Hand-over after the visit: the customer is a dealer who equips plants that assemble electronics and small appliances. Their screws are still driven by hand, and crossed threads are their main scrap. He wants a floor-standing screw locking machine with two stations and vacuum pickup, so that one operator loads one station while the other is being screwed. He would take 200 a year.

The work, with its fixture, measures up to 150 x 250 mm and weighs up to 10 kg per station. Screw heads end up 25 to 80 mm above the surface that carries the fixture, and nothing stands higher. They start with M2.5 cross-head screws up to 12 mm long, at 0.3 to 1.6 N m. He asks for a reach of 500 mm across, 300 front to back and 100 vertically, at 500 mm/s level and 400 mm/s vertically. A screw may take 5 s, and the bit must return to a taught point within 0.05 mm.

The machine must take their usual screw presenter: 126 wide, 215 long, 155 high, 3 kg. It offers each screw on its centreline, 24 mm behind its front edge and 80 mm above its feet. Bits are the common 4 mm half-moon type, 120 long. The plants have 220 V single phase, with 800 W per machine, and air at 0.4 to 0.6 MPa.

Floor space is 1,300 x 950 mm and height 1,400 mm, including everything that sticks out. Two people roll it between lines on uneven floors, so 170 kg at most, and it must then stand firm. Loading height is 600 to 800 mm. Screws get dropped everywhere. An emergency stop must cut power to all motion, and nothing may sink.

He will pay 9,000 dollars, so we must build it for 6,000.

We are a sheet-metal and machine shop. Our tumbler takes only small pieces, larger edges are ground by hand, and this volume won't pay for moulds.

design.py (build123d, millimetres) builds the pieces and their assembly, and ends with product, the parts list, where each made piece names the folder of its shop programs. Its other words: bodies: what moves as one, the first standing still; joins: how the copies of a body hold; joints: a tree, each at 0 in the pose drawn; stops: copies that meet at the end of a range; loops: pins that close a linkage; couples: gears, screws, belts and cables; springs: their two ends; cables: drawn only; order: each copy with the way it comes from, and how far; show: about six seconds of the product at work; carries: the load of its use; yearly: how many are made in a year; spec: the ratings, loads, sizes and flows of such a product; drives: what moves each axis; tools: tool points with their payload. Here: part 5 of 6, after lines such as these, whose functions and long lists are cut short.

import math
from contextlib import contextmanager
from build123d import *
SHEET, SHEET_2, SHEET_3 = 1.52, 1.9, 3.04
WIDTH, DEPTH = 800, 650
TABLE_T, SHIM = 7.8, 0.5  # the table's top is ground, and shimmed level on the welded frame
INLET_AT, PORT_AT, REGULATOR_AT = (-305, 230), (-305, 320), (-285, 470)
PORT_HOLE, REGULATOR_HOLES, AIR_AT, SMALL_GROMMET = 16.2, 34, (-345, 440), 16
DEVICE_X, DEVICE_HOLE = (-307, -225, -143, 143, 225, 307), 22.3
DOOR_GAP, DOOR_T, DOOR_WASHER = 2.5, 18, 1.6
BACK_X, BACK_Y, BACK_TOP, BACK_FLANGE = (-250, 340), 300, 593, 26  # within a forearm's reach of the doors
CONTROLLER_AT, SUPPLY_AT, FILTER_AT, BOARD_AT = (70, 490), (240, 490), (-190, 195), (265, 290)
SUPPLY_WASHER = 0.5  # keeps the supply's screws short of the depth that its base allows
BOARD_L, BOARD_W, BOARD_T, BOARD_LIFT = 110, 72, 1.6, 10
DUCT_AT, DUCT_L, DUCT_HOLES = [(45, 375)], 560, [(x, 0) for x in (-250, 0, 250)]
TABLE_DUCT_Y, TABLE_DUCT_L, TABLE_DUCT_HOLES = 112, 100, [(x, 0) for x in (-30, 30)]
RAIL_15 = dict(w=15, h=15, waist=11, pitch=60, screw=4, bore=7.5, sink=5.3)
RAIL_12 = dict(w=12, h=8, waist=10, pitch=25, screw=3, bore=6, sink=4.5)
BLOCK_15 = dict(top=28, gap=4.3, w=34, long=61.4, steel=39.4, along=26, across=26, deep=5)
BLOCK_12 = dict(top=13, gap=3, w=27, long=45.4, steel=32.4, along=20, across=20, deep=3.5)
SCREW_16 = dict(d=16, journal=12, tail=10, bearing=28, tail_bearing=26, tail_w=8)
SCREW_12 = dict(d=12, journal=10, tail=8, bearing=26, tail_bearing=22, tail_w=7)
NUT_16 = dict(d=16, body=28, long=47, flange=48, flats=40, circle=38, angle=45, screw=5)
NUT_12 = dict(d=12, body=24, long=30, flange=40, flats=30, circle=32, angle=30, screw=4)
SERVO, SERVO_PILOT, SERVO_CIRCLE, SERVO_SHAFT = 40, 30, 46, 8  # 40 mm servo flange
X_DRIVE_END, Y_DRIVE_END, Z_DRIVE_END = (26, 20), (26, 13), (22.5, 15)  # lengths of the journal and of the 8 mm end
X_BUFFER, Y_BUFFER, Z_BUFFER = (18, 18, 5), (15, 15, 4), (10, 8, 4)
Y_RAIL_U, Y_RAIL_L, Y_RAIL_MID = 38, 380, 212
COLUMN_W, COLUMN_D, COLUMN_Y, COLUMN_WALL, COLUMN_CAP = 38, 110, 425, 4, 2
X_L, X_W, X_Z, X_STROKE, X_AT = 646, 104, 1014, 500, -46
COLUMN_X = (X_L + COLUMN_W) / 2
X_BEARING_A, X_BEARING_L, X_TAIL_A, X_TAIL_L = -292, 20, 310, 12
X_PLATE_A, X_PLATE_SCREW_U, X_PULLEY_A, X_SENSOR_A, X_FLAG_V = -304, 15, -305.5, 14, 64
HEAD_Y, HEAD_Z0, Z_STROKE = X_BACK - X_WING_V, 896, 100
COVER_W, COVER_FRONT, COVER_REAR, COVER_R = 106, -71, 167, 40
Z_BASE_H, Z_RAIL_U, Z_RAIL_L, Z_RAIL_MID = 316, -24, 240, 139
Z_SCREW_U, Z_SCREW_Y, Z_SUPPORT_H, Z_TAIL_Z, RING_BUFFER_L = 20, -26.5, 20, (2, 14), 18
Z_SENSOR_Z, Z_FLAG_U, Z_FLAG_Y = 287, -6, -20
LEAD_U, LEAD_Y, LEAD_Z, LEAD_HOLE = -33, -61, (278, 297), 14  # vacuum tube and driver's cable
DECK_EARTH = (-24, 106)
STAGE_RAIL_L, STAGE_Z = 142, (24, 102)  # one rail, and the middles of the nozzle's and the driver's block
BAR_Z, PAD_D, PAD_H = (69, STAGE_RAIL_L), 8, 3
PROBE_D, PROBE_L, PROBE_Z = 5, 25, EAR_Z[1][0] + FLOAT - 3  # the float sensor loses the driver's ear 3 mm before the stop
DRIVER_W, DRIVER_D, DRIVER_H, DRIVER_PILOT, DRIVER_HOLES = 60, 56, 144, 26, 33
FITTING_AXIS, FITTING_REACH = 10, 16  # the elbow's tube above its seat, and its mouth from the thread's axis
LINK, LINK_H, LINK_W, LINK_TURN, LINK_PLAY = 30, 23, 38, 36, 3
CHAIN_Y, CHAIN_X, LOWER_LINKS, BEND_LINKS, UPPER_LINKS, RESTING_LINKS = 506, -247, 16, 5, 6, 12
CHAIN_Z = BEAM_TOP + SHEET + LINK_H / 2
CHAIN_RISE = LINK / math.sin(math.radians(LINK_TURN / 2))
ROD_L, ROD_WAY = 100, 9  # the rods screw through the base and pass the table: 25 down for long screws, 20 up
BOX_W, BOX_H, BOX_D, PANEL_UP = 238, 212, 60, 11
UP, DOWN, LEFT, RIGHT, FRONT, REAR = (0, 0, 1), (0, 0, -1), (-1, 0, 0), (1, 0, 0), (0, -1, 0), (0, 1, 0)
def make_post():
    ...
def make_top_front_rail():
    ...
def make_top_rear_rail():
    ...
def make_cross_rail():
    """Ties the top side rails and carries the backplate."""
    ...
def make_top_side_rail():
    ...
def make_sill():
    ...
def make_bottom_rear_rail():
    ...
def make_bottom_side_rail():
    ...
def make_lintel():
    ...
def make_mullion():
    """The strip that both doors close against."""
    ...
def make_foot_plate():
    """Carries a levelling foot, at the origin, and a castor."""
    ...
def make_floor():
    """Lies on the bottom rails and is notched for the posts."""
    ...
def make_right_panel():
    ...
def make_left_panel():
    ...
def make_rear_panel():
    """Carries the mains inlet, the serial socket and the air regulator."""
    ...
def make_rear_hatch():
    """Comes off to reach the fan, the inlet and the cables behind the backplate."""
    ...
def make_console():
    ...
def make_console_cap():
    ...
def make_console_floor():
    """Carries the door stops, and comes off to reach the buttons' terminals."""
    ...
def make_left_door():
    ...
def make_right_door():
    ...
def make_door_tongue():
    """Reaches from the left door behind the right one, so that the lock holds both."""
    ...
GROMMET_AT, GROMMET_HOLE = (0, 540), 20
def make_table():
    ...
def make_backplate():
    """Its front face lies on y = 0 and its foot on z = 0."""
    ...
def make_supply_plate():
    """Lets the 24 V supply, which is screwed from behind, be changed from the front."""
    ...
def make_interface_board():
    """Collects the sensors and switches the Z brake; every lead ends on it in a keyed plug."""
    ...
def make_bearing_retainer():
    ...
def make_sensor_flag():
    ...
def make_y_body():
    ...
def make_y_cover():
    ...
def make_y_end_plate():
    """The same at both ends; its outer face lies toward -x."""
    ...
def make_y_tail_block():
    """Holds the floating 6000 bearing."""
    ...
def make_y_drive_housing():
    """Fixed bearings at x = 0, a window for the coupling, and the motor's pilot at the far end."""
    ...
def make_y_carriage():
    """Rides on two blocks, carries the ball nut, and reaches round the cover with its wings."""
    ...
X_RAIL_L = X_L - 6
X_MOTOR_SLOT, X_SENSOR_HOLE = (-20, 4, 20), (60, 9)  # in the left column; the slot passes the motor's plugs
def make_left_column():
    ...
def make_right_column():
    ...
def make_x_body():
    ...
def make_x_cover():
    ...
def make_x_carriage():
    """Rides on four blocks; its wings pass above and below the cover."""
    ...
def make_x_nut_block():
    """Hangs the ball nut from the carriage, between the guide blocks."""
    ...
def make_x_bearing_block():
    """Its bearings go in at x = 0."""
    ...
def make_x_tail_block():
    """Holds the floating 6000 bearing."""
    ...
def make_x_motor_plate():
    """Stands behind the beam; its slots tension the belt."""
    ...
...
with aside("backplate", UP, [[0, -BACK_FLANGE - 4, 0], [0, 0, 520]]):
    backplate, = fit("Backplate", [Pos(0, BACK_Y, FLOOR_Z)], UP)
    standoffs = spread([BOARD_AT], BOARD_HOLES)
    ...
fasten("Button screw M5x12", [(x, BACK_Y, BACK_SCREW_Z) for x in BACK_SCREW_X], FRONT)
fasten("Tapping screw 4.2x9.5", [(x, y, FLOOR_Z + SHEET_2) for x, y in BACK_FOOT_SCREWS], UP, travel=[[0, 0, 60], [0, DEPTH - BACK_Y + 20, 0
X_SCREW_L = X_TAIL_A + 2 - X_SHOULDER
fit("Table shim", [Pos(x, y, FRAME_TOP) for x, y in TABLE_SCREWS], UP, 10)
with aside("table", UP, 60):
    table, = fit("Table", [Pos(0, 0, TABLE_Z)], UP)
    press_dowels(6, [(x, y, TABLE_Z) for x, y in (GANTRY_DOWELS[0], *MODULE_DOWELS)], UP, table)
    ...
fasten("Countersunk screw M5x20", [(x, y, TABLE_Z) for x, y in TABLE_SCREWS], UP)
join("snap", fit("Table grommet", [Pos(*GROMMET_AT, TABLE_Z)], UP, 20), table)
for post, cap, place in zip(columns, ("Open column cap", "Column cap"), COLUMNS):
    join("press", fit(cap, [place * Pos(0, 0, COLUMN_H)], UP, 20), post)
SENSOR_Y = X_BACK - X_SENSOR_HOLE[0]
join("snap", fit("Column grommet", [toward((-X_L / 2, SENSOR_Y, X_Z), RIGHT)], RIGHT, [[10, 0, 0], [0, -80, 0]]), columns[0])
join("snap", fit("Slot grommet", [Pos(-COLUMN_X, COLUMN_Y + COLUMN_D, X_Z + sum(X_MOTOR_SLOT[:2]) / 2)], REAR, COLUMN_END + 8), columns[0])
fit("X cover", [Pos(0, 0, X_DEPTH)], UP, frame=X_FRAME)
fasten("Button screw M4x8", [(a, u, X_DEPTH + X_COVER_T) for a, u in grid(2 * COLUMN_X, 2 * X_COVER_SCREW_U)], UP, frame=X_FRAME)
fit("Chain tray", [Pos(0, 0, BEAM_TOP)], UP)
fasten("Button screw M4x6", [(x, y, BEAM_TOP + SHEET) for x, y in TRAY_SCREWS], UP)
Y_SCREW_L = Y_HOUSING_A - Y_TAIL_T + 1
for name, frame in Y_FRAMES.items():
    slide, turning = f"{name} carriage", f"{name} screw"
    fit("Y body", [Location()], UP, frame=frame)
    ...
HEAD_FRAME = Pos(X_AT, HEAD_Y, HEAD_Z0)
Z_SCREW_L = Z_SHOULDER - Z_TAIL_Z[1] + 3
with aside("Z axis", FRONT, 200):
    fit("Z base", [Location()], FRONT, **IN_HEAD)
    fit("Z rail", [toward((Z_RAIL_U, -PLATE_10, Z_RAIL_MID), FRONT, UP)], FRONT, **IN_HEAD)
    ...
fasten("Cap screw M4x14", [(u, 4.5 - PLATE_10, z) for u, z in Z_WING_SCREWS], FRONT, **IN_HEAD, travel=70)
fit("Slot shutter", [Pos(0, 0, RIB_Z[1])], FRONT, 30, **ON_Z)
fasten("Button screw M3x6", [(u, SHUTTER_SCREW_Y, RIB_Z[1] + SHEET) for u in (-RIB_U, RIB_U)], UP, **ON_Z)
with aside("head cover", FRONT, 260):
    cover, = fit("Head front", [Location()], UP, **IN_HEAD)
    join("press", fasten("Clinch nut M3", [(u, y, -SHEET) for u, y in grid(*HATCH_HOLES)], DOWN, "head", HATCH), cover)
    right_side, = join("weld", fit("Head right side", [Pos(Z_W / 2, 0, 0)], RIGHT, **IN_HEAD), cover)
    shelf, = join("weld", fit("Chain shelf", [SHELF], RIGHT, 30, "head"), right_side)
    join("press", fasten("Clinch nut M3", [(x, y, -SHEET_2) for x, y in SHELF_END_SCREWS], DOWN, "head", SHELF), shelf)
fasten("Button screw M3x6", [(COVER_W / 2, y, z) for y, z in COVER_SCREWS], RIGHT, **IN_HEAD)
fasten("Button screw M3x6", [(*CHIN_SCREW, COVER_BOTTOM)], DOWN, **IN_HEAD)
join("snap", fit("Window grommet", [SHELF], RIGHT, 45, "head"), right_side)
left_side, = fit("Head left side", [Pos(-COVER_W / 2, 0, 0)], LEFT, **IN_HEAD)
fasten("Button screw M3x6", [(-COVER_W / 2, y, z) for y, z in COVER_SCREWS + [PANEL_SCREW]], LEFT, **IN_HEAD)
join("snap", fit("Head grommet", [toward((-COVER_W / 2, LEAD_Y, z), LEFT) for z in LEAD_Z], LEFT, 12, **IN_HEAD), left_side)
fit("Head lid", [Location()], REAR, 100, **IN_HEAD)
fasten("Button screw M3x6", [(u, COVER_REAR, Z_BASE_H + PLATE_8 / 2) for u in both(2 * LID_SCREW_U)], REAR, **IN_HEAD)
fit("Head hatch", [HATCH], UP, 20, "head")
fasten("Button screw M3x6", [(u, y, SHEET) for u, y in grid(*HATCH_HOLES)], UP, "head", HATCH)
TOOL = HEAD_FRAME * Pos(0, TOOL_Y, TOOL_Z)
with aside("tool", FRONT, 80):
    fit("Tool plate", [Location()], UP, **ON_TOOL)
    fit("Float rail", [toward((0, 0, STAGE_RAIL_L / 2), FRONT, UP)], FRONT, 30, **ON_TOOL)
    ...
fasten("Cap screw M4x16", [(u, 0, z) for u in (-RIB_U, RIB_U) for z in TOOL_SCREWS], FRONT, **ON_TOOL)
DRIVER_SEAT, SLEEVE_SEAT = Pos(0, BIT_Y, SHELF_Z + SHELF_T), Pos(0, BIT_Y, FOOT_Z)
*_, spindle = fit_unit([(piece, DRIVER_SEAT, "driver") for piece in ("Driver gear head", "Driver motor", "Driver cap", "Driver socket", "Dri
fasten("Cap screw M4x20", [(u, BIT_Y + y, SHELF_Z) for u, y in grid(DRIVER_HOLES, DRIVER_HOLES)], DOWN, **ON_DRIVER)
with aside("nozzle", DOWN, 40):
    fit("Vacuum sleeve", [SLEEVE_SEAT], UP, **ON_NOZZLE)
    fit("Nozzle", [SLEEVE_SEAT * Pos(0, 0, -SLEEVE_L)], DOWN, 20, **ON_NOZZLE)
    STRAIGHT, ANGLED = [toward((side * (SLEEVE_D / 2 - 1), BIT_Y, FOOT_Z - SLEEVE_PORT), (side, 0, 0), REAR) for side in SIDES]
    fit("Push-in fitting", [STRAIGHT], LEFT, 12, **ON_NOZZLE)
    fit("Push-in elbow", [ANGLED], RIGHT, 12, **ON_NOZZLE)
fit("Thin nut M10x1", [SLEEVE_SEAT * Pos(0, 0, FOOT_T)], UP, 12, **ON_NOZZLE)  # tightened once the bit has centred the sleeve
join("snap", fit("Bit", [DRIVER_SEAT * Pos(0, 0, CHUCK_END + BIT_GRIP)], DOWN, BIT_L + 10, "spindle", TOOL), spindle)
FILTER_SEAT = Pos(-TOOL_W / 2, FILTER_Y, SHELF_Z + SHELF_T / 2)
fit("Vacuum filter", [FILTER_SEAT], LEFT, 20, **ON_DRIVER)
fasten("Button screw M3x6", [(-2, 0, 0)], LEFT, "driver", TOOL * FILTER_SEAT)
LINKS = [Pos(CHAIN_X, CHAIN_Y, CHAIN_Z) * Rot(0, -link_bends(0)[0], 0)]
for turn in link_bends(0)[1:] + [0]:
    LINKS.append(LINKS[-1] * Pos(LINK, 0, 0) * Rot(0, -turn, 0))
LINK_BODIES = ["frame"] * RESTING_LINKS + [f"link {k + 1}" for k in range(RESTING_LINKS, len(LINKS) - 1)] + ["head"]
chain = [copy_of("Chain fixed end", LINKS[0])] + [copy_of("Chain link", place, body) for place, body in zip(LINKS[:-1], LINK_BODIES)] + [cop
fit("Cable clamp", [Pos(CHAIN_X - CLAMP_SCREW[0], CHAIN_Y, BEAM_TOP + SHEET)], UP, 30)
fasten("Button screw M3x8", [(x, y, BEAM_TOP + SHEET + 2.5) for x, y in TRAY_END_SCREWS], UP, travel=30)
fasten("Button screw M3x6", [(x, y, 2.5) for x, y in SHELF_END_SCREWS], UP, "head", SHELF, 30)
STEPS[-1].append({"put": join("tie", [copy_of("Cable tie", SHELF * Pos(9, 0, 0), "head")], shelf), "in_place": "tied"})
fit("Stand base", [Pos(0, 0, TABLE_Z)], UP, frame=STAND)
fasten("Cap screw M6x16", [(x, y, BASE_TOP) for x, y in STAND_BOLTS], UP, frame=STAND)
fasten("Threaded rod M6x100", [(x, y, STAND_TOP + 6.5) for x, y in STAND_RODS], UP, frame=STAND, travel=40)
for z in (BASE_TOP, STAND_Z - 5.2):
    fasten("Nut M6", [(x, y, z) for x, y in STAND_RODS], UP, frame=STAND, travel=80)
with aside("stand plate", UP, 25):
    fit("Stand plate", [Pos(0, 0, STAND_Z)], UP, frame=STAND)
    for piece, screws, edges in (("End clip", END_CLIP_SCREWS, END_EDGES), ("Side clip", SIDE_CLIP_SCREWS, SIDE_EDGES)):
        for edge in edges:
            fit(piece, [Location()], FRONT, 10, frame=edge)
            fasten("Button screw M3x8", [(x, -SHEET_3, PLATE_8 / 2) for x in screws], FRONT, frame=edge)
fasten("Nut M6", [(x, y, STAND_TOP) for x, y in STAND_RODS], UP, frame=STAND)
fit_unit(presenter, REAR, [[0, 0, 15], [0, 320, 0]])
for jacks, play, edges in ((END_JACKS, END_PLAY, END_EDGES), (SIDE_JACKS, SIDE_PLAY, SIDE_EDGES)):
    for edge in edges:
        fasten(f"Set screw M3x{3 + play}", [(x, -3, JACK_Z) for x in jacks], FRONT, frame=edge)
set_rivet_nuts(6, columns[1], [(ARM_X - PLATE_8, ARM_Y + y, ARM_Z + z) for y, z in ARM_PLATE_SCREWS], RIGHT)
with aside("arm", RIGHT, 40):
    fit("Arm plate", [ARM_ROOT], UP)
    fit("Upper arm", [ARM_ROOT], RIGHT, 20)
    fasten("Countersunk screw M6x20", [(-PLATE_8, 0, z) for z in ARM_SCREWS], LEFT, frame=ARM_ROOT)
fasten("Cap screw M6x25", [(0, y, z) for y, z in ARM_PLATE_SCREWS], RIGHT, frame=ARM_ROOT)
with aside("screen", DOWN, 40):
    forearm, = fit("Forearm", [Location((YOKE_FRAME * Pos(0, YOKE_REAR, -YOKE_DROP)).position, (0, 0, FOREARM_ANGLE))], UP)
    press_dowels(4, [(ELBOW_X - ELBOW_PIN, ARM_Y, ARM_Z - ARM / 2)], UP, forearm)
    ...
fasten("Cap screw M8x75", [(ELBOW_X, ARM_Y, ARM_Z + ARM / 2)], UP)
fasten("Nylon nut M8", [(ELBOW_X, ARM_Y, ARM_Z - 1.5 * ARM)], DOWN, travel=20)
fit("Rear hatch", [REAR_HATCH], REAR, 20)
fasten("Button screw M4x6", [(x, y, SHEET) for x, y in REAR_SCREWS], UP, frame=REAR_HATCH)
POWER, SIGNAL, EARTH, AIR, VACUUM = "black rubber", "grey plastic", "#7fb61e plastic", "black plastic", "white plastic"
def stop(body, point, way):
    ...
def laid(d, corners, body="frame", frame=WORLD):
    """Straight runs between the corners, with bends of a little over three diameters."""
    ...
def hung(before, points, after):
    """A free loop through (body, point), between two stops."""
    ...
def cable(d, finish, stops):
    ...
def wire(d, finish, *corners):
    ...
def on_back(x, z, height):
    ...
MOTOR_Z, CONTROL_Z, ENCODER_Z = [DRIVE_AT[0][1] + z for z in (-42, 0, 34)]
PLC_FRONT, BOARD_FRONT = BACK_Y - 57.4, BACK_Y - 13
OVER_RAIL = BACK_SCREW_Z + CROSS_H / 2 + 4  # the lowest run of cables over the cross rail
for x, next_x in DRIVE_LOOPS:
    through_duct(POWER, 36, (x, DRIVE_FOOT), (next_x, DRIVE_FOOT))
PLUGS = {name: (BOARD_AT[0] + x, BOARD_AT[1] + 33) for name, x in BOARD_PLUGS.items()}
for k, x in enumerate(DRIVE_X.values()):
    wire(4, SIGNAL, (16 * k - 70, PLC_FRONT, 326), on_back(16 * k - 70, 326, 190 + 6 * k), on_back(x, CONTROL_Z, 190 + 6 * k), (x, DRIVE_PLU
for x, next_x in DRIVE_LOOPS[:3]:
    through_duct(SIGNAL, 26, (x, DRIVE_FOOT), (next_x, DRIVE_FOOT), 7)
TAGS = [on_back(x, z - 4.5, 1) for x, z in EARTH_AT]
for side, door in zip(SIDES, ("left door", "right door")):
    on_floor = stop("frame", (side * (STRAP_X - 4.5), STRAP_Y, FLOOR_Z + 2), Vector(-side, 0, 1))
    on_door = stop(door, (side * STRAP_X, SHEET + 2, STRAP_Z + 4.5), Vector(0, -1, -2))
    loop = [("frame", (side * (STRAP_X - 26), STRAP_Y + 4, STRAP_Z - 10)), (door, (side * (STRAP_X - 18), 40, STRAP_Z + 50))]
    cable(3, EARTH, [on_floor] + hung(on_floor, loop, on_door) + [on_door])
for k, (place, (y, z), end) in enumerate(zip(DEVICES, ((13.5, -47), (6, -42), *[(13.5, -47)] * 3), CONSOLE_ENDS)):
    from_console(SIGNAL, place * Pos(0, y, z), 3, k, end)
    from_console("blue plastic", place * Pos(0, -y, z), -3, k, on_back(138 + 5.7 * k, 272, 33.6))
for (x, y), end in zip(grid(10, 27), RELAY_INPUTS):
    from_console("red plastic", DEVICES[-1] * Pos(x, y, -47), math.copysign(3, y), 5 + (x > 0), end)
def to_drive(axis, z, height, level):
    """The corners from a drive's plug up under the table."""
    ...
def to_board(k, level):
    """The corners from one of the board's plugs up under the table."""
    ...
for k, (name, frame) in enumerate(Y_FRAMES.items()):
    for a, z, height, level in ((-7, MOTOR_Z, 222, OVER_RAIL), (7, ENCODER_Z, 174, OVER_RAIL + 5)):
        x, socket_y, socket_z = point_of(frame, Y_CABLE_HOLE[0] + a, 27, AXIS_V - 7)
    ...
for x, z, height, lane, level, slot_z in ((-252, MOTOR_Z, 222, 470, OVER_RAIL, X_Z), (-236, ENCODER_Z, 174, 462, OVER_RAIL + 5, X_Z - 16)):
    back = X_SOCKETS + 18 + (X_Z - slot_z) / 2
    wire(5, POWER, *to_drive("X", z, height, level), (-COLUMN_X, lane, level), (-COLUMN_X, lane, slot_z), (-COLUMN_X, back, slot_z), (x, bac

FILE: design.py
wire(3, SIGNAL, *to_board(2, 610), (-COLUMN_X, SENSOR_Y, 610), (-COLUMN_X, SENSOR_Y, X_Z), (-314, SENSOR_Y, X_Z), (-300, 460, X_Z), (X_BEARING_A + X_SENSOR_A - 3.5, 460, X_Z))


def to_head(d, finish, start, lane, inside):
    """From the cabinet up the left column, through the chain in its lane (across, up), and on inside the head."""
    across, up = lane
    x, y = -COLUMN_X + (6 if up < 0 else -6.5), CHAIN_Y + across
    climb = [(x, y - 12, start[-1][2]), (x, y - 12, 700), (x, y, 900), (x, y, CHAIN_Z + 1.5 * up - 4), (CHAIN_X - 48, y, CHAIN_Z + up), (CHAIN_X - 12, y, CHAIN_Z + up)]
    links = [stop(body, (place * Pos(LINK / 2, across, up)).position, Vector(*way_of(place, RIGHT))) for place, body in zip(LINKS[RESTING_LINKS - 1:-1], LINK_BODIES[RESTING_LINKS - 1:])]
    mouth = (COVER_W / 2 + 14, y - HEAD_Y, CHAIN_Z + CHAIN_RISE - up - HEAD_Z0)
    stops = laid(d, start + climb) + links + laid(d, [mouth, (inside[0], *mouth[1:]), *inside[1:]], "head", HEAD_FRAME)
    cable(d, finish, stops)
    return stops


to_head(5, POWER, to_drive("Z", MOTOR_Z, 216, OVER_RAIL), (-8, -4), [54, (41, 76, 276), (27, 76, 276)])
to_head(5, POWER, to_drive("Z", ENCODER_Z, 180, OVER_RAIL + 5), (0, -4), [20, (20, 104, 228), (20, 82, 228)])
to_head(5, POWER, to_board(3, OVER_RAIL + 5), (8, -4), [0, (0, 131, 268)])
x, z = PLUGS["Z brake"][0], BOARD_AT[1] + 29
to_head(3, "red plastic", [(x, BOARD_FRONT, z), on_back(x, z, 80), on_back(x, OVER_RAIL + 10, 80)], (4, -0.2), [14, (14, 97, 250), (14, Z_MOTOR_Y + SERVO / 2, 250)])
air_out = (REGULATOR_AT[0] - REGULATOR_OUTLET, DEPTH + 26, AIR_AT[1])
to_head(6, AIR, [air_out, (AIR_AT[0], *air_out[1:]), (AIR_AT[0], 560, AIR_AT[1])], (-7, 3.5), [26, (-14, 86, 290), (-14, 130, 290)])
to_head(3, EARTH, [TAGS[1], on_back(TAGS[1][0], 158, 18), on_back(-270, 158, 18), (-270, 540, 158), (-270, 540, 560)], (8.5, 3.5), [DECK_EARTH[0], (DECK_EARTH[0], DECK_EARTH[1] - 4.5, Z_BASE_H - 1)])
cable(3, SIGNAL, laid(3, [(-45, 130, 305), (-45, 50, 300), (LEAD_U, 12, sum(LEAD_Z) / 2), (LEAD_U, -21, sum(LEAD_Z) / 2), (Z_SENSOR_U - 6, -21, Z_SENSOR_Z)], "head", HEAD_FRAME))

# The driver's green cable, the white vacuum tube and the float sensor's lead leave the head on its left
controller = (CONTROLLER_AT[0] - 7, BACK_Y - 80, CONTROLLER_AT[1] + 34)
green = to_head(6, "#1fb574 plastic", [controller, on_back(controller[0], controller[2], 165), on_back(controller[0], OVER_RAIL + 1, 165)], (1, 3.5),
                [LEAD_U, (LEAD_U, 30, LEAD_Z[1]), (LEAD_U, LEAD_Y, LEAD_Z[1]), (-62, LEAD_Y, LEAD_Z[1])])
plug, socket = [stop("driver", (TOOL * DRIVER_SEAT * Pos(0, 0, DRIVER_H + z)).position, Vector(DOWN)) for z in (PLUG_H, SOCKET_H)]
green += hung(green[-1], [("head", (-152, 352, 1180)), ("head", (-195, 315, 1148)), ("head", (-223, 300, 1108)), ("head", (-207, 290, 1086)), ("head", (-176, 286, 1116)),
                          ("driver", (-135, 286, 1166)), ("driver", (-78, 286, 1199))], plug) + [plug, socket]
white, lead = [laid(d, [(x, y, LEAD_Z[0] + lift) for x, y in ((-42, 130), (-42, 55), (LEAD_U, 15), (LEAD_U, LEAD_Y), (out, LEAD_Y))], "head", HEAD_FRAME)
               for d, lift, out in ((6, 1.6, -60), (3, -3.2, -56))]
probe = stop("Z carriage", (TOOL * PROBE * Pos(0, 0, PROBE_L)).position, Vector(RIGHT))
bight = [("head", (-112, 368, 1150)), ("head", (-108, 385, 1060)), ("head", (-108, 385, 960)), ("Z carriage", (-112, 362, 920)), ("Z carriage", (-116, 336, 952))]
cable(3, SIGNAL, lead + hung(lead[-1], bight, probe) + [probe])
FILTER_X, FILTER_Y0, FILTER_Z = (TOOL * FILTER_SEAT * Pos(-11, 0, 0)).position
filter_in = stop("driver", (FILTER_X, FILTER_Y0 - 5, FILTER_Z - 9), Vector(DOWN))
loop = [("head", (-127, 345, 1167)), ("driver", (-90, 266, 1116)), ("driver", (-52, 228, 1060)), ("driver", (-38, 216, 1004)), ("driver", (-56, 236, 970)), ("driver", (-81, 262, 962))]
cable(6, VACUUM, white + hung(white[-1], loop, filter_in) + [filter_in])
MOUTHS = [TOOL * STRAIGHT * toward((0, 0, 18), DOWN), TOOL * ANGLED * toward((FITTING_REACH, 0, FITTING_AXIS), LEFT)]
BIGHTS = ([("driver", (-88, 282, 899)), ("nozzle", (-103, 287, 879)), ("nozzle", (-101, 289, 861)), ("nozzle", (-89, 288, 851))],
          [("nozzle", (-81, 301, 878)), ("nozzle", (-62, 317, 856)), ("nozzle", (-38, 318, 851))])  # slack for the driver's whole float
for side, mouth, bight in zip(SIDES, MOUTHS, BIGHTS):
    outlet = stop("driver", (FILTER_X, FILTER_Y0 + 6 * side, FILTER_Z - 38), Vector(DOWN))
    fitting = stop("nozzle", mouth.position, mouth.z_axis.direction)
    cable(6, VACUUM, [outlet] + hung(outlet, bight, fitting) + [fitting])

# The touchscreen's conduit, down the right column
screen = laid(8, [(LID_GLAND[0], y, LID_GLAND[1]) for y in (28, BOX_D + 10)], frame=BOX_FRAME)
column_run = laid(8, [(400, 490, 908), (COLUMN_X - 3, 490, 896), (COLUMN_X - 3, 490, 240), (365, 400, 240), on_back(365, 240, 135), on_back(62, 254, 135), (62, PLC_FRONT, 254)])
cable(8, "black plastic", screen + hung(screen[-1], [("frame", (614, 385, 922)), ("frame", (582, 456, 924))], column_run[0]) + column_run)

if __name__ == "__main__":
    post_part = make_post()
    sill_part = make_sill()
    bottom_rear_rail_part = make_bottom_rear_rail()
    floor_part = make_floor()
    weld_stud_part = make_weld_stud()
    bottom_side_rail_part = make_bottom_side_rail()
    top_side_rail_part = make_top_side_rail()
    top_front_rail_part = make_top_front_rail()
    top_rear_rail_part = make_top_rear_rail()
    cross_rail_part = make_cross_rail()
    lintel_part = make_lintel()
    mullion_part = make_mullion()
    foot_plate_part = make_foot_plate()
    right_panel_part = make_right_panel()
    left_panel_part = make_left_panel()
    rear_panel_part = make_rear_panel()
    rear_hatch_part = make_rear_hatch()
    console_part = make_console()
    console_cap_part = make_console_cap()
    rivet_nut_m5_part = make_rivet_nut(5)
    earth_tag_part = make_ring(4.3, 9, 1)
    nut_m4_part = make_nut(4, 7, 3.2)
    castor_plate_part = make_castor_plate()
    castor_fork_part = make_castor_fork()
    castor_wheel_part = make_castor_wheel()
    button_screw_m6x10_part = make_button_screw(6, 10)
    foot_pad_part = make_foot_pad()
    foot_dish_part = make_foot_dish()
    foot_stem_part = make_foot_stem()
    thin_nut_m16_part = make_nut(16, 24, 8)
    fan_part = make_fan()
    fan_guard_part = make_fan_guard()
    button_screw_m4x8_part = make_button_screw(4, 8)
    mains_inlet_part = make_iec_inlet_switch_inlet()
    mains_switch_part = make_iec_inlet_switch_rocker()
    countersunk_screw_m3x8_part = make_countersunk_screw(3, 8)
    nut_m3_part = make_nut(3, 5.5, 2.4)
    serial_socket_part = make_serial_socket()
    socket_nut_part = make_nut(16, 19, 3)
    clinch_nut_m4_part = make_clinch_nut(4, 7.9, 2)
    air_regulator_part = make_regulator()
    button_screw_m4x6_part = make_button_screw(4, 6)
    small_grommet_part = make_grommet(SMALL_GROMMET, 10, SHEET)
    legend_plate_part = make_ring(DEVICE_HOLE, 48, LEGEND_T)
    selector_barrel_part = make_device_barrel()
    selector_handle_part = make_selector_handle()
    selector_nut_part = make_device_nut()
    selector_contacts_part = make_contacts(1)
    buzzer_part = make_buzzer()
    buzzer_nut_part = make_nut(22, 26, 6)
    button_barrel_part = make_device_barrel()
    start_cap_part = make_button_cap()
    button_nut_part = make_device_nut()
    button_contacts_part = make_contacts(1)
    reset_cap_part = make_button_cap()
    stop_barrel_part = make_device_barrel()
    stop_mushroom_part = make_stop_mushroom()
    stop_nut_part = make_device_nut()
    stop_contacts_part = make_contacts(2)
    usb_socket_part = make_usb_socket()
    console_floor_part = make_console_floor()
    door_stop_part = make_door_stop()
    nylon_nut_m6_part = make_nylon_nut(6, 10, 5.2, 7)
    tapping_screw_4_2x9_5_part = make_tapping_screw(4.2, 9.5, 8, 3.1)
    door_magnet_part = make_door_magnet()
    nylon_washer_m6_part = make_ring(6.4, 12, DOOR_WASHER)
    left_door_part = make_left_door()
    door_tongue_part = make_door_tongue()
    right_door_part = make_right_door()
    pivot_screw_part = make_pivot_screw()
    lock_housing_part = make_lock_housing()
    lock_clamp_part = make_lock_clamp()
    lock_cam_part = make_lock_cam()
    backplate_part = make_backplate()
    standoff_m3x10_part = make_ring(3, 4.2, BOARD_LIFT)
    interface_board_part = make_interface_board()
    button_screw_m3x6_part = make_button_screw(3, 6)
    supply_plate_part = make_supply_plate()
    power_supply_part = make_power_supply_enclosed_supply()
    power_supply_cover_part = make_power_supply_enclosed_terminal_cover()
    washer_m3_part = make_ring(3.2, 7, SUPPLY_WASHER)
    button_screw_m3x4_part = make_button_screw(3, 4)
    servo_drive_part = make_drive_unit(44, 140)
    driver_controller_part = make_drive_unit(100, 70)
    cap_screw_m4x8_part = make_cap_screw(4, 8)
    mains_filter_part = make_mains_filter()
    top_hat_rail_part = make_din_rail()
    wiring_duct_part = make_duct(DUCT_L, DUCT_HOLES)
    breaker_part = make_din_unit(36, 82, 74, 2)
    contactor_part = make_din_unit(45, 78, 88, 4)
    safety_relay_part = make_din_unit(22.5, 100, 114, 4)
    plc_part = make_din_unit(150, 90, 82, 18)
    terminal_row_part = make_din_unit(80, 46, 48, 14)
    button_screw_m5x12_part = make_button_screw(5, 12)
    table_shim_part = make_ring(6, 12, SHIM)
    table_part = make_table()
    dowel_6x12_part = make_dowel(6)
    diamond_pin_part = make_diamond_pin()
    slot_edging_part = make_slot_edging()
    left_column_part = make_left_column()
    right_column_part = make_right_column()
    cap_screw_m8x30_part = make_cap_screw(8, 30)
    table_duct_part = make_duct(TABLE_DUCT_L, TABLE_DUCT_HOLES)
    countersunk_screw_m5x20_part = make_countersunk_screw(5, 20)
    table_grommet_part = make_grommet(GROMMET_HOLE, 6, TABLE_T)
    y_body_part = make_y_body()
    button_screw_m6x16_part = make_button_screw(6, 16)
    y_rail_part = make_guide_rail(RAIL_15, Y_RAIL_L)
    cap_screw_m4x16_part = make_cap_screw(4, 16)
    y_block_part = make_guide_block(RAIL_15, BLOCK_15)
    y_ball_screw_part = make_ball_screw(SCREW_16, Y_SCREW_L, *Y_DRIVE_END)
    y_ball_nut_part = make_ball_nut(NUT_16)
    y_carriage_part = make_y_carriage()
    sensor_flag_part = make_sensor_flag()
    y_buffer_part = make_stud_buffer(*Y_BUFFER)
    stud_buffer_part = make_stud_buffer(*Z_BUFFER)
    cap_screw_m5x20_part = make_cap_screw(5, 20)
    bearing_6000_inner_part = make_inner_ring(10, 26, 8)
    bearing_6000_outer_part = make_outer_ring(10, 26, 8)
    circlip_10_part = make_circlip(10)
    y_tail_block_part = make_y_tail_block()
    y_drive_housing_part = make_y_drive_housing()
    bearing_7001_inner_part = make_inner_ring(12, 28, 8)
    bearing_7001_outer_part = make_outer_ring(12, 28, 8)
    bearing_retainer_part = make_bearing_retainer()
    button_screw_m3x10_part = make_button_screw(3, 10)
    home_sensor_part = make_home_sensor()
    button_screw_m3x8_part = make_button_screw(3, 8)
    lock_nut_m12_part = make_lock_nut(12, 19, 8)
    coupling_part = make_coupling()
    y_servo_part = make_servo_case()
    y_servo_rotor_part = make_servo_rotor()
    y_servo_encoder_part = make_servo_encoder()
    cap_screw_m3x10_part = make_cap_screw(3, 10)
    cap_screw_m4x10_part = make_cap_screw(4, 10)
    cap_screw_m5x25_part = make_cap_screw(5, 25)
    y_end_plate_part = make_y_end_plate()
    tapped_buffer_part = make_tapped_buffer(*Y_BUFFER)
    cap_screw_m4x12_part = make_cap_screw(4, 12)
    y_cover_part = make_y_cover()
    countersunk_screw_m3x10_part = make_countersunk_screw(3, 10)
    x_body_part = make_x_body()
    dowel_4x12_part = make_dowel(4)
    x_motor_plate_part = make_x_motor_plate()
    cap_screw_m5x16_part = make_cap_screw(5, 16)
    x_ball_screw_part = make_ball_screw(SCREW_16, X_SCREW_L, *X_DRIVE_END, keyed=True)
    x_ball_nut_part = make_ball_nut(NUT_16)
    x_nut_block_part = make_x_nut_block()
    button_screw_m5x20_part = make_button_screw(5, 20)
    x_tail_block_part = make_x_tail_block()
    x_bearing_block_part = make_x_bearing_block()
    parallel_key_part = make_parallel_key()
    pulley_part = make_timing_pulley_pulley()
    pulley_set_screws_part = make_timing_pulley_set_screws()
    x_servo_part = make_servo_case()
    x_servo_rotor_part = make_servo_rotor(keyed=True)
    x_servo_encoder_part = make_servo_encoder()
    button_screw_m4x20_part = make_button_screw(4, 20)
    cap_screw_m4x20_part = make_cap_screw(4, 20)
    nylon_nut_m4_part = make_nylon_nut(4, 7, 3.2, 5)
    belt_part = make_timing_belt_belt()
    x_belt_guard_part = make_x_belt_guard()
    x_rail_part = make_guide_rail(RAIL_15, X_RAIL_L)
    x_block_part = make_guide_block(RAIL_15, BLOCK_15)
    x_carriage_part = make_x_carriage()
    x_buffer_part = make_stud_buffer(*X_BUFFER)
    cap_screw_m6x16_part = make_cap_screw(6, 16)
    cap_screw_m6x20_part = make_cap_screw(6, 20)
    open_column_cap_part = make_column_cap(True)
    column_cap_part = make_column_cap(False)
    column_grommet_part = make_grommet(X_SENSOR_HOLE[1], 6, COLUMN_WALL)
    slot_grommet_part = make_slot_grommet()
    x_cover_part = make_x_cover()
    chain_tray_part = make_chain_tray()
    z_base_part = make_z_base()
    cap_screw_m4x14_part = make_cap_screw(4, 14)
    z_rail_part = make_guide_rail(RAIL_15, Z_RAIL_L)
    z_block_part = make_guide_block(RAIL_15, BLOCK_15)
    z_ball_screw_part = make_ball_screw(SCREW_12, Z_SCREW_L, *Z_DRIVE_END, keyed=True)
    z_ball_nut_part = make_ball_nut(NUT_12)
    z_carriage_part = make_z_carriage()
    z_nut_plate_part = make_z_nut_plate()
    bearing_608_inner_part = make_inner_ring(8, 22, 7)
    bearing_608_outer_part = make_outer_ring(8, 22, 7)
    circlip_8_part = make_circlip(8)
    z_tail_block_part = make_z_tail_block()
    z_bearing_block_part = make_z_bearing_block()
    ring_buffer_part = make_ring(14, 22, RING_BUFFER_L)
    bearing_7000_inner_part = make_inner_ring(10, 26, 8)
    bearing_7000_outer_part = make_outer_ring(10, 26, 8)
    lock_nut_m10_part = make_lock_nut(10, 16, 6)
    z_deck_part = make_z_deck()
    z_servo_part = make_servo_case()
    z_servo_rotor_part = make_servo_rotor(keyed=True)
    z_servo_encoder_part = make_servo_encoder()
    z_servo_brake_part = make_servo_brake()
    ejector_part = make_ejector()
    slot_shutter_part = make_slot_shutter()
    head_front_part = make_head_front()
    clinch_nut_m3_part = make_clinch_nut(3, 6.3, 1.5)
    head_left_side_part = make_head_left_side()
    head_right_side_part = make_head_right_side()
    chain_shelf_part = make_chain_shelf()
    window_grommet_part = make_window_grommet()
    head_grommet_part = make_grommet(LEAD_HOLE, 10, SHEET)
    head_lid_part = make_head_lid()
    head_hatch_part = make_head_hatch()
    tool_plate_part = make_tool_plate()
    rest_pad_part = make_stud_buffer(PAD_D, PAD_H, 3)
    stop_bar_part = make_stop_bar()
    float_rail_part = make_guide_rail(RAIL_12, STAGE_RAIL_L)
    cap_screw_m3x8_part = make_cap_screw(3, 8)
    float_block_part = make_guide_block(RAIL_12, BLOCK_12)
    nozzle_bracket_part = make_nozzle_bracket()
    cap_screw_m3x6_part = make_cap_screw(3, 6)
    nozzle_spring_part = make_nozzle_spring()
    driver_bracket_part = make_driver_bracket()
    float_spring_part = make_float_spring()
    float_sensor_part = make_float_sensor()
    thin_nut_m5x0_5_part = make_nut(5, 8, 2.5)
    driver_gear_head_part = make_driver_gear_head()
    driver_motor_part = make_driver_motor()
    driver_cap_part = make_driver_cap()
    driver_socket_part = make_driver_socket()
    driver_plug_part = make_driver_plug()
    driver_spindle_part = make_driver_spindle()
    bit_part = make_bit()
    vacuum_sleeve_part = make_vacuum_sleeve()
    nozzle_part = make_nozzle()
    push_in_fitting_part = make_push_in_fitting()
    push_in_elbow_part = make_push_in_elbow()
    thin_nut_m10x1_part = make_nut(10, 16, 5)
    vacuum_filter_part = make_vacuum_filter()
    chain_fixed_end_part = make_chain_fixed_end()
    chain_link_part = make_chain_link()
    chain_moving_end_part = make_chain_moving_end()
    cable_clamp_part = make_cable_clamp()
    cable_tie_part = make_cable_tie()
    stand_base_part = make_stand_base()
    threaded_rod_m6x100_part = make_threaded_rod(6, ROD_L)
    nut_m6_part = make_nut(6, 10, 5.2)
    stand_plate_part = make_stand_plate()
    end_clip_part = make_end_clip()
    side_clip_part = make_side_clip()
    presenter_case_part = make_presenter_case()
    presenter_display_part = make_presenter_display()
    presenter_escapement_part = make_presenter_escapement()
    presenter_button_part = make_presenter_button()
    set_screw_m3x5_part = make_set_screw(3, 5)
    set_screw_m3x4_part = make_set_screw(3, 4)
    rivet_nut_m6_part = make_rivet_nut(6)
    arm_plate_part = make_arm_plate()
    upper_arm_part = make_upper_arm()
    countersunk_screw_m6x20_part = make_countersunk_screw(6, 20)
    cap_screw_m6x25_part = make_cap_screw(6, 25)
    forearm_part = make_forearm()
    yoke_part = make_yoke()
    screen_box_part = make_screen_box()
    touch_panel_part = make_touch_panel()
    touch_glass_part = make_touch_glass()
    panel_clamp_part = make_panel_clamp()
    screen_lid_part = make_screen_lid()
    clinch_nut_m6_part = make_clinch_nut(6, 11, 4)
    button_screw_m6x12_part = make_button_screw(6, 12)
    cap_screw_m8x75_part = make_cap_screw(8, 75)
    nylon_nut_m8_part = make_nylon_nut(8, 13, 6.8, 9.2)

    assembly = Compound(children=[
        *[place * post_part for place in PLACES["Post"]],  # Post
        PLACES["Sill"][0] * sill_part,  # Sill-1
        PLACES["Bottom rear rail"][0] * bottom_rear_rail_part,  # Bottom rear rail-1
        PLACES["Floor"][0] * floor_part,  # Floor-1
        *[place * weld_stud_part for place in PLACES["Weld stud"]],  # Weld stud
        *[place * bottom_side_rail_part for place in PLACES["Bottom side rail"]],  # Bottom side rail
        *[place * top_side_rail_part for place in PLACES["Top side rail"]],  # Top side rail
        PLACES["Top front rail"][0] * top_front_rail_part,  # Top front rail-1
        PLACES["Top rear rail"][0] * top_rear_rail_part,  # Top rear rail-1
        PLACES["Cross rail"][0] * cross_rail_part,  # Cross rail-1
        PLACES["Lintel"][0] * lintel_part,  # Lintel-1
        PLACES["Mullion"][0] * mullion_part,  # Mullion-1
        *[place * foot_plate_part for place in PLACES["Foot plate"]],  # Foot plate
        PLACES["Right panel"][0] * right_panel_part,  # Right panel-1
        PLACES["Left panel"][0] * left_panel_part,  # Left panel-1
        PLACES["Rear panel"][0] * rear_panel_part,  # Rear panel-1
        PLACES["Rear hatch"][0] * rear_hatch_part,  # Rear hatch-1
        PLACES["Console"][0] * console_part,  # Console-1
        *[place * console_cap_part for place in PLACES["Console cap"]],  # Console cap
        *[place * rivet_nut_m5_part for place in PLACES["Rivet nut M5"]],  # Rivet nut M5
        *[place * earth_tag_part for place in PLACES["Earth tag"]],  # Earth tag
        *[place * nut_m4_part for place in PLACES["Nut M4"]],  # Nut M4
        *[place * castor_plate_part for place in PLACES["Castor plate"]],  # Castor plate
        *[place * castor_fork_part for place in PLACES["Castor fork"]],  # Castor fork
        *[place * castor_wheel_part for place in PLACES["Castor wheel"]],  # Castor wheel
        *[place * button_screw_m6x10_part for place in PLACES["Button screw M6x10"]],  # Button screw M6x10
        *[place * foot_pad_part for place in PLACES["Foot pad"]],  # Foot pad
        *[place * foot_dish_part for place in PLACES["Foot dish"]],  # Foot dish
        *[place * foot_stem_part for place in PLACES["Foot stem"]],  # Foot stem
        *[place * thin_nut_m16_part for place in PLACES["Thin nut M16"]],  # Thin nut M16
        PLACES["Fan"][0] * fan_part,  # Fan-1
        PLACES["Fan guard"][0] * fan_guard_part,  # Fan guard-1
        *[place * button_screw_m4x8_part for place in PLACES["Button screw M4x8"]],  # Button screw M4x8
        PLACES["Mains inlet"][0] * mains_inlet_part,  # Mains inlet-1
        PLACES["Mains switch"][0] * mains_switch_part,  # Mains switch-1
        *[place * countersunk_screw_m3x8_part for place in PLACES["Countersunk screw M3x8"]],  # Countersunk screw M3x8
        *[place * nut_m3_part for place in PLACES["Nut M3"]],  # Nut M3
        PLACES["Serial socket"][0] * serial_socket_part,  # Serial socket-1
        PLACES["Socket nut"][0] * socket_nut_part,  # Socket nut-1
        *[place * clinch_nut_m4_part for place in PLACES["Clinch nut M4"]],  # Clinch nut M4
        PLACES["Air regulator"][0] * air_regulator_part,  # Air regulator-1
        *[place * button_screw_m4x6_part for place in PLACES["Button screw M4x6"]],  # Button screw M4x6
        *[place * small_grommet_part for place in PLACES["Small grommet"]],  # Small grommet
        *[place * legend_plate_part for place in PLACES["Legend plate"]],  # Legend plate
        PLACES["Selector barrel"][0] * selector_barrel_part,  # Selector barrel-1
        PLACES["Selector handle"][0] * selector_handle_part,  # Selector handle-1
        PLACES["Selector nut"][0] * selector_nut_part,  # Selector nut-1
        PLACES["Selector contacts"][0] * selector_contacts_part,  # Selector contacts-1
        PLACES["Buzzer"][0] * buzzer_part,  # Buzzer-1
        PLACES["Buzzer nut"][0] * buzzer_nut_part,  # Buzzer nut-1
        *[place * button_barrel_part for place in PLACES["Button barrel"]],  # Button barrel
        *[place * start_cap_part for place in PLACES["Start cap"]],  # Start cap
        *[place * button_nut_part for place in PLACES["Button nut"]],  # Button nut
        *[place * button_contacts_part for place in PLACES["Button contacts"]],  # Button contacts
        PLACES["Reset cap"][0] * reset_cap_part,  # Reset cap-1
        PLACES["Stop barrel"][0] * stop_barrel_part,  # Stop barrel-1
        PLACES["Stop mushroom"][0] * stop_mushroom_part,  # Stop mushroom-1
        PLACES["Stop nut"][0] * stop_nut_part,  # Stop nut-1
        PLACES["Stop contacts"][0] * stop_contacts_part,  # Stop contacts-1
        PLACES["USB socket"][0] * usb_socket_part,  # USB socket-1
        PLACES["Console floor"][0] * console_floor_part,  # Console floor-1
        *[place * door_stop_part for place in PLACES["Door stop"]],  # Door stop
        *[place * nylon_nut_m6_part for place in PLACES["Nylon nut M6"]],  # Nylon nut M6
        *[place * tapping_screw_4_2x9_5_part for place in PLACES["Tapping screw 4.2x9.5"]],  # Tapping screw 4.2x9.5
        PLACES["Door magnet"][0] * door_magnet_part,  # Door magnet-1
        *[place * nylon_washer_m6_part for place in PLACES["Nylon washer M6"]],  # Nylon washer M6
        PLACES["Left door"][0] * left_door_part,  # Left door-1
        PLACES["Door tongue"][0] * door_tongue_part,  # Door tongue-1
        PLACES["Right door"][0] * right_door_part,  # Right door-1
        *[place * pivot_screw_part for place in PLACES["Pivot screw"]],  # Pivot screw
        PLACES["Lock housing"][0] * lock_housing_part,  # Lock housing-1
        PLACES["Lock clamp"][0] * lock_clamp_part,  # Lock clamp-1
        PLACES["Lock cam"][0] * lock_cam_part,  # Lock cam-1
        PLACES["Backplate"][0] * backplate_part,  # Backplate-1
        *[place * standoff_m3x10_part for place in PLACES["Standoff M3x10"]],  # Standoff M3x10
        PLACES["Interface board"][0] * interface_board_part,  # Interface board-1
        *[place * button_screw_m3x6_part for place in PLACES["Button screw M3x6"]],  # Button screw M3x6
        PLACES["Supply plate"][0] * supply_plate_part,  # Supply plate-1
        PLACES["Power supply"][0] * power_supply_part,  # Power supply-1
        PLACES["Power supply cover"][0] * power_supply_cover_part,  # Power supply cover-1
        *[place * washer_m3_part for place in PLACES["Washer M3"]],  # Washer M3
        *[place * button_screw_m3x4_part for place in PLACES["Button screw M3x4"]],  # Button screw M3x4
        *[place * servo_drive_part for place in PLACES["Servo drive"]],  # Servo drive
        PLACES["Driver controller"][0] * driver_controller_part,  # Driver controller-1
        *[place * cap_screw_m4x8_part for place in PLACES["Cap screw M4x8"]],  # Cap screw M4x8
        PLACES["Mains filter"][0] * mains_filter_part,  # Mains filter-1
        PLACES["Top-hat rail"][0] * top_hat_rail_part,  # Top-hat rail-1
        PLACES["Wiring duct"][0] * wiring_duct_part,  # Wiring duct-1
        PLACES["Breaker"][0] * breaker_part,  # Breaker-1
        PLACES["Contactor"][0] * contactor_part,  # Contactor-1
        PLACES["Safety relay"][0] * safety_relay_part,  # Safety relay-1
        PLACES["PLC"][0] * plc_part,  # PLC-1
        PLACES["Terminal row"][0] * terminal_row_part,  # Terminal row-1
        *[place * button_screw_m5x12_part for place in PLACES["Button screw M5x12"]],  # Button screw M5x12
        *[place * table_shim_part for place in PLACES["Table shim"]],  # Table shim
        PLACES["Table"][0] * table_part,  # Table-1
        *[place * dowel_6x12_part for place in PLACES["Dowel 6x12"]],  # Dowel 6x12
        PLACES["Diamond pin"][0] * diamond_pin_part,  # Diamond pin-1
        *[place * slot_edging_part for place in PLACES["Slot edging"]],  # Slot edging
        PLACES["Left column"][0] * left_column_part,  # Left column-1
        PLACES["Right column"][0] * right_column_part,  # Right column-1
        *[place * cap_screw_m8x30_part for place in PLACES["Cap screw M8x30"]],  # Cap screw M8x30
        PLACES["Table duct"][0] * table_duct_part,  # Table duct-1
        *[place * countersunk_screw_m5x20_part for place in PLACES["Countersunk screw M5x20"]],  # Countersunk screw M5x20
        PLACES["Table grommet"][0] * table_grommet_part,  # Table grommet-1
        *[place * y_body_part for place in PLACES["Y body"]],  # Y body
        *[place * button_screw_m6x16_part for place in PLACES["Button screw M6x16"]],  # Button screw M6x16
        *[place * y_rail_part for place in PLACES["Y rail"]],  # Y rail
        *[place * cap_screw_m4x16_part for place in PLACES["Cap screw M4x16"]],  # Cap screw M4x16
        *[place * y_block_part for place in PLACES["Y block"]],  # Y block
        *[place * y_ball_screw_part for place in PLACES["Y ball screw"]],  # Y ball screw
        *[place * y_ball_nut_part for place in PLACES["Y ball nut"]],  # Y ball nut
        *[place * y_carriage_part for place in PLACES["Y carriage"]],  # Y carriage
        *[place * sensor_flag_part for place in PLACES["Sensor flag"]],  # Sensor flag
        *[place * y_buffer_part for place in PLACES["Y buffer"]],  # Y buffer
        PLACES["Stud buffer"][0] * stud_buffer_part,  # Stud buffer-1
        *[place * cap_screw_m5x20_part for place in PLACES["Cap screw M5x20"]],  # Cap screw M5x20
        *[place * bearing_6000_inner_part for place in PLACES["Bearing 6000 inner"]],  # Bearing 6000 inner
        *[place * bearing_6000_outer_part for place in PLACES["Bearing 6000 outer"]],  # Bearing 6000 outer
        *[place * circlip_10_part for place in PLACES["Circlip 10"]],  # Circlip 10
        *[place * y_tail_block_part for place in PLACES["Y tail block"]],  # Y tail block
        *[place * y_drive_housing_part for place in PLACES["Y drive housing"]],  # Y drive housing
        *[place * bearing_7001_inner_part for place in PLACES["Bearing 7001 inner"]],  # Bearing 7001 inner
        *[place * bearing_7001_outer_part for place in PLACES["Bearing 7001 outer"]],  # Bearing 7001 outer
        *[place * bearing_retainer_part for place in PLACES["Bearing retainer"]],  # Bearing retainer
        *[place * button_screw_m3x10_part for place in PLACES["Button screw M3x10"]],  # Button screw M3x10
        *[place * home_sensor_part for place in PLACES["Home sensor"]],  # Home sensor
        *[place * button_screw_m3x8_part for place in PLACES["Button screw M3x8"]],  # Button screw M3x8
        *[place * lock_nut_m12_part for place in PLACES["Lock nut M12"]],  # Lock nut M12
        *[place * coupling_part for place in PLACES["Coupling"]],  # Coupling
        *[place * y_servo_part for place in PLACES["Y servo"]],  # Y servo
        *[place * y_servo_rotor_part for place in PLACES["Y servo rotor"]],  # Y servo rotor
        *[place * y_servo_encoder_part for place in PLACES["Y servo encoder"]],  # Y servo encoder
        *[place * cap_screw_m3x10_part for place in PLACES["Cap screw M3x10"]],  # Cap screw M3x10
        *[place * cap_screw_m4x10_part for place in PLACES["Cap screw M4x10"]],  # Cap screw M4x10
        *[place * cap_screw_m5x25_part for place in PLACES["Cap screw M5x25"]],  # Cap screw M5x25
        *[place * y_end_plate_part for place in PLACES["Y end plate"]],  # Y end plate
        *[place * tapped_buffer_part for place in PLACES["Tapped buffer"]],  # Tapped buffer
        *[place * cap_screw_m4x12_part for place in PLACES["Cap screw M4x12"]],  # Cap screw M4x12
        *[place * y_cover_part for place in PLACES["Y cover"]],  # Y cover
        *[place * countersunk_screw_m3x10_part for place in PLACES["Countersunk screw M3x10"]],  # Countersunk screw M3x10
        PLACES["X body"][0] * x_body_part,  # X body-1
        *[place * dowel_4x12_part for place in PLACES["Dowel 4x12"]],  # Dowel 4x12
        PLACES["X motor plate"][0] * x_motor_plate_part,  # X motor plate-1
        *[place * cap_screw_m5x16_part for place in PLACES["Cap screw M5x16"]],  # Cap screw M5x16
        PLACES["X ball screw"][0] * x_ball_screw_part,  # X ball screw-1
        PLACES["X ball nut"][0] * x_ball_nut_part,  # X ball nut-1
        PLACES["X nut block"][0] * x_nut_block_part,  # X nut block-1
        *[place * button_screw_m5x20_part for place in PLACES["Button screw M5x20"]],  # Button screw M5x20
        PLACES["X tail block"][0] * x_tail_block_part,  # X tail block-1
        PLACES["X bearing block"][0] * x_bearing_block_part,  # X bearing block-1
        *[place * parallel_key_part for place in PLACES["Parallel key"]],  # Parallel key
        *[place * pulley_part for place in PLACES["Pulley"]],  # Pulley
        *[place * pulley_set_screws_part for place in PLACES["Pulley set screws"]],  # Pulley set screws
        PLACES["X servo"][0] * x_servo_part,  # X servo-1
        PLACES["X servo rotor"][0] * x_servo_rotor_part,  # X servo rotor-1
        PLACES["X servo encoder"][0] * x_servo_encoder_part,  # X servo encoder-1
        *[place * button_screw_m4x20_part for place in PLACES["Button screw M4x20"]],  # Button screw M4x20
        *[place * cap_screw_m4x20_part for place in PLACES["Cap screw M4x20"]],  # Cap screw M4x20
        *[place * nylon_nut_m4_part for place in PLACES["Nylon nut M4"]],  # Nylon nut M4
        *[place * belt_part for place in PLACES["Belt"]],  # Belt
        PLACES["X belt guard"][0] * x_belt_guard_part,  # X belt guard-1
        *[place * x_rail_part for place in PLACES["X rail"]],  # X rail
        *[place * x_block_part for place in PLACES["X block"]],  # X block
        PLACES["X carriage"][0] * x_carriage_part,  # X carriage-1
        *[place * x_buffer_part for place in PLACES["X buffer"]],  # X buffer
        *[place * cap_screw_m6x16_part for place in PLACES["Cap screw M6x16"]],  # Cap screw M6x16
        *[place * cap_screw_m6x20_part for place in PLACES["Cap screw M6x20"]],  # Cap screw M6x20
        PLACES["Open column cap"][0] * open_column_cap_part,  # Open column cap-1
        PLACES["Column cap"][0] * column_cap_part,  # Column cap-1
        PLACES["Column grommet"][0] * column_grommet_part,  # Column grommet-1
        PLACES["Slot grommet"][0] * slot_grommet_part,  # Slot grommet-1
        PLACES["X cover"][0] * x_cover_part,  # X cover-1
        PLACES["Chain tray"][0] * chain_tray_part,  # Chain tray-1
        PLACES["Z base"][0] * z_base_part,  # Z base-1
        *[place * cap_screw_m4x14_part for place in PLACES["Cap screw M4x14"]],  # Cap screw M4x14
        PLACES["Z rail"][0] * z_rail_part,  # Z rail-1
        *[place * z_block_part for place in PLACES["Z block"]],  # Z block
        PLACES["Z ball screw"][0] * z_ball_screw_part,  # Z ball screw-1
        PLACES["Z ball nut"][0] * z_ball_nut_part,  # Z ball nut-1
        PLACES["Z carriage"][0] * z_carriage_part,  # Z carriage-1
        PLACES["Z nut plate"][0] * z_nut_plate_part,  # Z nut plate-1
        PLACES["Bearing 608 inner"][0] * bearing_608_inner_part,  # Bearing 608 inner-1
        PLACES["Bearing 608 outer"][0] * bearing_608_outer_part,  # Bearing 608 outer-1
        PLACES["Circlip 8"][0] * circlip_8_part,  # Circlip 8-1
        PLACES["Z tail block"][0] * z_tail_block_part,  # Z tail block-1
        PLACES["Z bearing block"][0] * z_bearing_block_part,  # Z bearing block-1
        PLACES["Ring buffer"][0] * ring_buffer_part,  # Ring buffer-1
        *[place * bearing_7000_inner_part for place in PLACES["Bearing 7000 inner"]],  # Bearing 7000 inner
        *[place * bearing_7000_outer_part for place in PLACES["Bearing 7000 outer"]],  # Bearing 7000 outer
        PLACES["Lock nut M10"][0] * lock_nut_m10_part,  # Lock nut M10-1
        PLACES["Z deck"][0] * z_deck_part,  # Z deck-1
        PLACES["Z servo"][0] * z_servo_part,  # Z servo-1
        PLACES["Z servo rotor"][0] * z_servo_rotor_part,  # Z servo rotor-1
        PLACES["Z servo encoder"][0] * z_servo_encoder_part,  # Z servo encoder-1
        PLACES["Z servo brake"][0] * z_servo_brake_part,  # Z servo brake-1
        PLACES["Ejector"][0] * ejector_part,  # Ejector-1
        PLACES["Slot shutter"][0] * slot_shutter_part,  # Slot shutter-1
        PLACES["Head front"][0] * head_front_part,  # Head front-1
        *[place * clinch_nut_m3_part for place in PLACES["Clinch nut M3"]],  # Clinch nut M3
        PLACES["Head left side"][0] * head_left_side_part,  # Head left side-1
        PLACES["Head right side"][0] * head_right_side_part,  # Head right side-1
        PLACES["Chain shelf"][0] * chain_shelf_part,  # Chain shelf-1
        PLACES["Window grommet"][0] * window_grommet_part,  # Window grommet-1
        *[place * head_grommet_part for place in PLACES["Head grommet"]],  # Head grommet
        PLACES["Head lid"][0] * head_lid_part,  # Head lid-1
        PLACES["Head hatch"][0] * head_hatch_part,  # Head hatch-1
        PLACES["Tool plate"][0] * tool_plate_part,  # Tool plate-1
        *[place * rest_pad_part for place in PLACES["Rest pad"]],  # Rest pad
        *[place * stop_bar_part for place in PLACES["Stop bar"]],  # Stop bar
        PLACES["Float rail"][0] * float_rail_part,  # Float rail-1
        *[place * cap_screw_m3x8_part for place in PLACES["Cap screw M3x8"]],  # Cap screw M3x8
        *[place * float_block_part for place in PLACES["Float block"]],  # Float block
        PLACES["Nozzle bracket"][0] * nozzle_bracket_part,  # Nozzle bracket-1
        *[place * cap_screw_m3x6_part for place in PLACES["Cap screw M3x6"]],  # Cap screw M3x6
        *[place * nozzle_spring_part for place in PLACES["Nozzle spring"]],  # Nozzle spring
        PLACES["Driver bracket"][0] * driver_bracket_part,  # Driver bracket-1
        *[place * float_spring_part for place in PLACES["Float spring"]],  # Float spring
        PLACES["Float sensor"][0] * float_sensor_part,  # Float sensor-1
        PLACES["Thin nut M5x0.5"][0] * thin_nut_m5x0_5_part,  # Thin nut M5x0.5-1
        PLACES["Driver gear head"][0] * driver_gear_head_part,  # Driver gear head-1
        PLACES["Driver motor"][0] * driver_motor_part,  # Driver motor-1
        PLACES["Driver cap"][0] * driver_cap_part,  # Driver cap-1
        PLACES["Driver socket"][0] * driver_socket_part,  # Driver socket-1

        PLACES["Driver plug"][0] * driver_plug_part,  # Driver plug-1
        PLACES["Driver spindle"][0] * driver_spindle_part,  # Driver spindle-1
        PLACES["Bit"][0] * bit_part,  # Bit-1
        PLACES["Vacuum sleeve"][0] * vacuum_sleeve_part,  # Vacuum sleeve-1
        PLACES["Nozzle"][0] * nozzle_part,  # Nozzle-1
        PLACES["Push-in fitting"][0] * push_in_fitting_part,  # Push-in fitting-1
        PLACES["Push-in elbow"][0] * push_in_elbow_part,  # Push-in elbow-1
        PLACES["Thin nut M10x1"][0] * thin_nut_m10x1_part,  # Thin nut M10x1-1
        PLACES["Vacuum filter"][0] * vacuum_filter_part,  # Vacuum filter-1
        PLACES["Chain fixed end"][0] * chain_fixed_end_part,  # Chain fixed end-1
        *[place * chain_link_part for place in PLACES["Chain link"]],  # Chain link
        PLACES["Chain moving end"][0] * chain_moving_end_part,  # Chain moving end-1
        PLACES["Cable clamp"][0] * cable_clamp_part,  # Cable clamp-1
        PLACES["Cable tie"][0] * cable_tie_part,  # Cable tie-1
        PLACES["Stand base"][0] * stand_base_part,  # Stand base-1
        *[place * threaded_rod_m6x100_part for place in PLACES["Threaded rod M6x100"]],  # Threaded rod M6x100
        *[place * nut_m6_part for place in PLACES["Nut M6"]],  # Nut M6
        PLACES["Stand plate"][0] * stand_plate_part,  # Stand plate-1
        *[place * end_clip_part for place in PLACES["End clip"]],  # End clip
        *[place * side_clip_part for place in PLACES["Side clip"]],  # Side clip
        PLACES["Presenter case"][0] * presenter_case_part,  # Presenter case-1
        PLACES["Presenter display"][0] * presenter_display_part,  # Presenter display-1
        PLACES["Presenter escapement"][0] * presenter_escapement_part,  # Presenter escapement-1
        *[place * presenter_button_part for place in PLACES["Presenter button"]],  # Presenter button
        *[place * set_screw_m3x5_part for place in PLACES["Set screw M3x5"]],  # Set screw M3x5
        *[place * set_screw_m3x4_part for place in PLACES["Set screw M3x4"]],  # Set screw M3x4
        *[place * rivet_nut_m6_part for place in PLACES["Rivet nut M6"]],  # Rivet nut M6
        PLACES["Arm plate"][0] * arm_plate_part,  # Arm plate-1
        PLACES["Upper arm"][0] * upper_arm_part,  # Upper arm-1
        *[place * countersunk_screw_m6x20_part for place in PLACES["Countersunk screw M6x20"]],  # Countersunk screw M6x20
        *[place * cap_screw_m6x25_part for place in PLACES["Cap screw M6x25"]],  # Cap screw M6x25
        PLACES["Forearm"][0] * forearm_part,  # Forearm-1
        PLACES["Yoke"][0] * yoke_part,  # Yoke-1
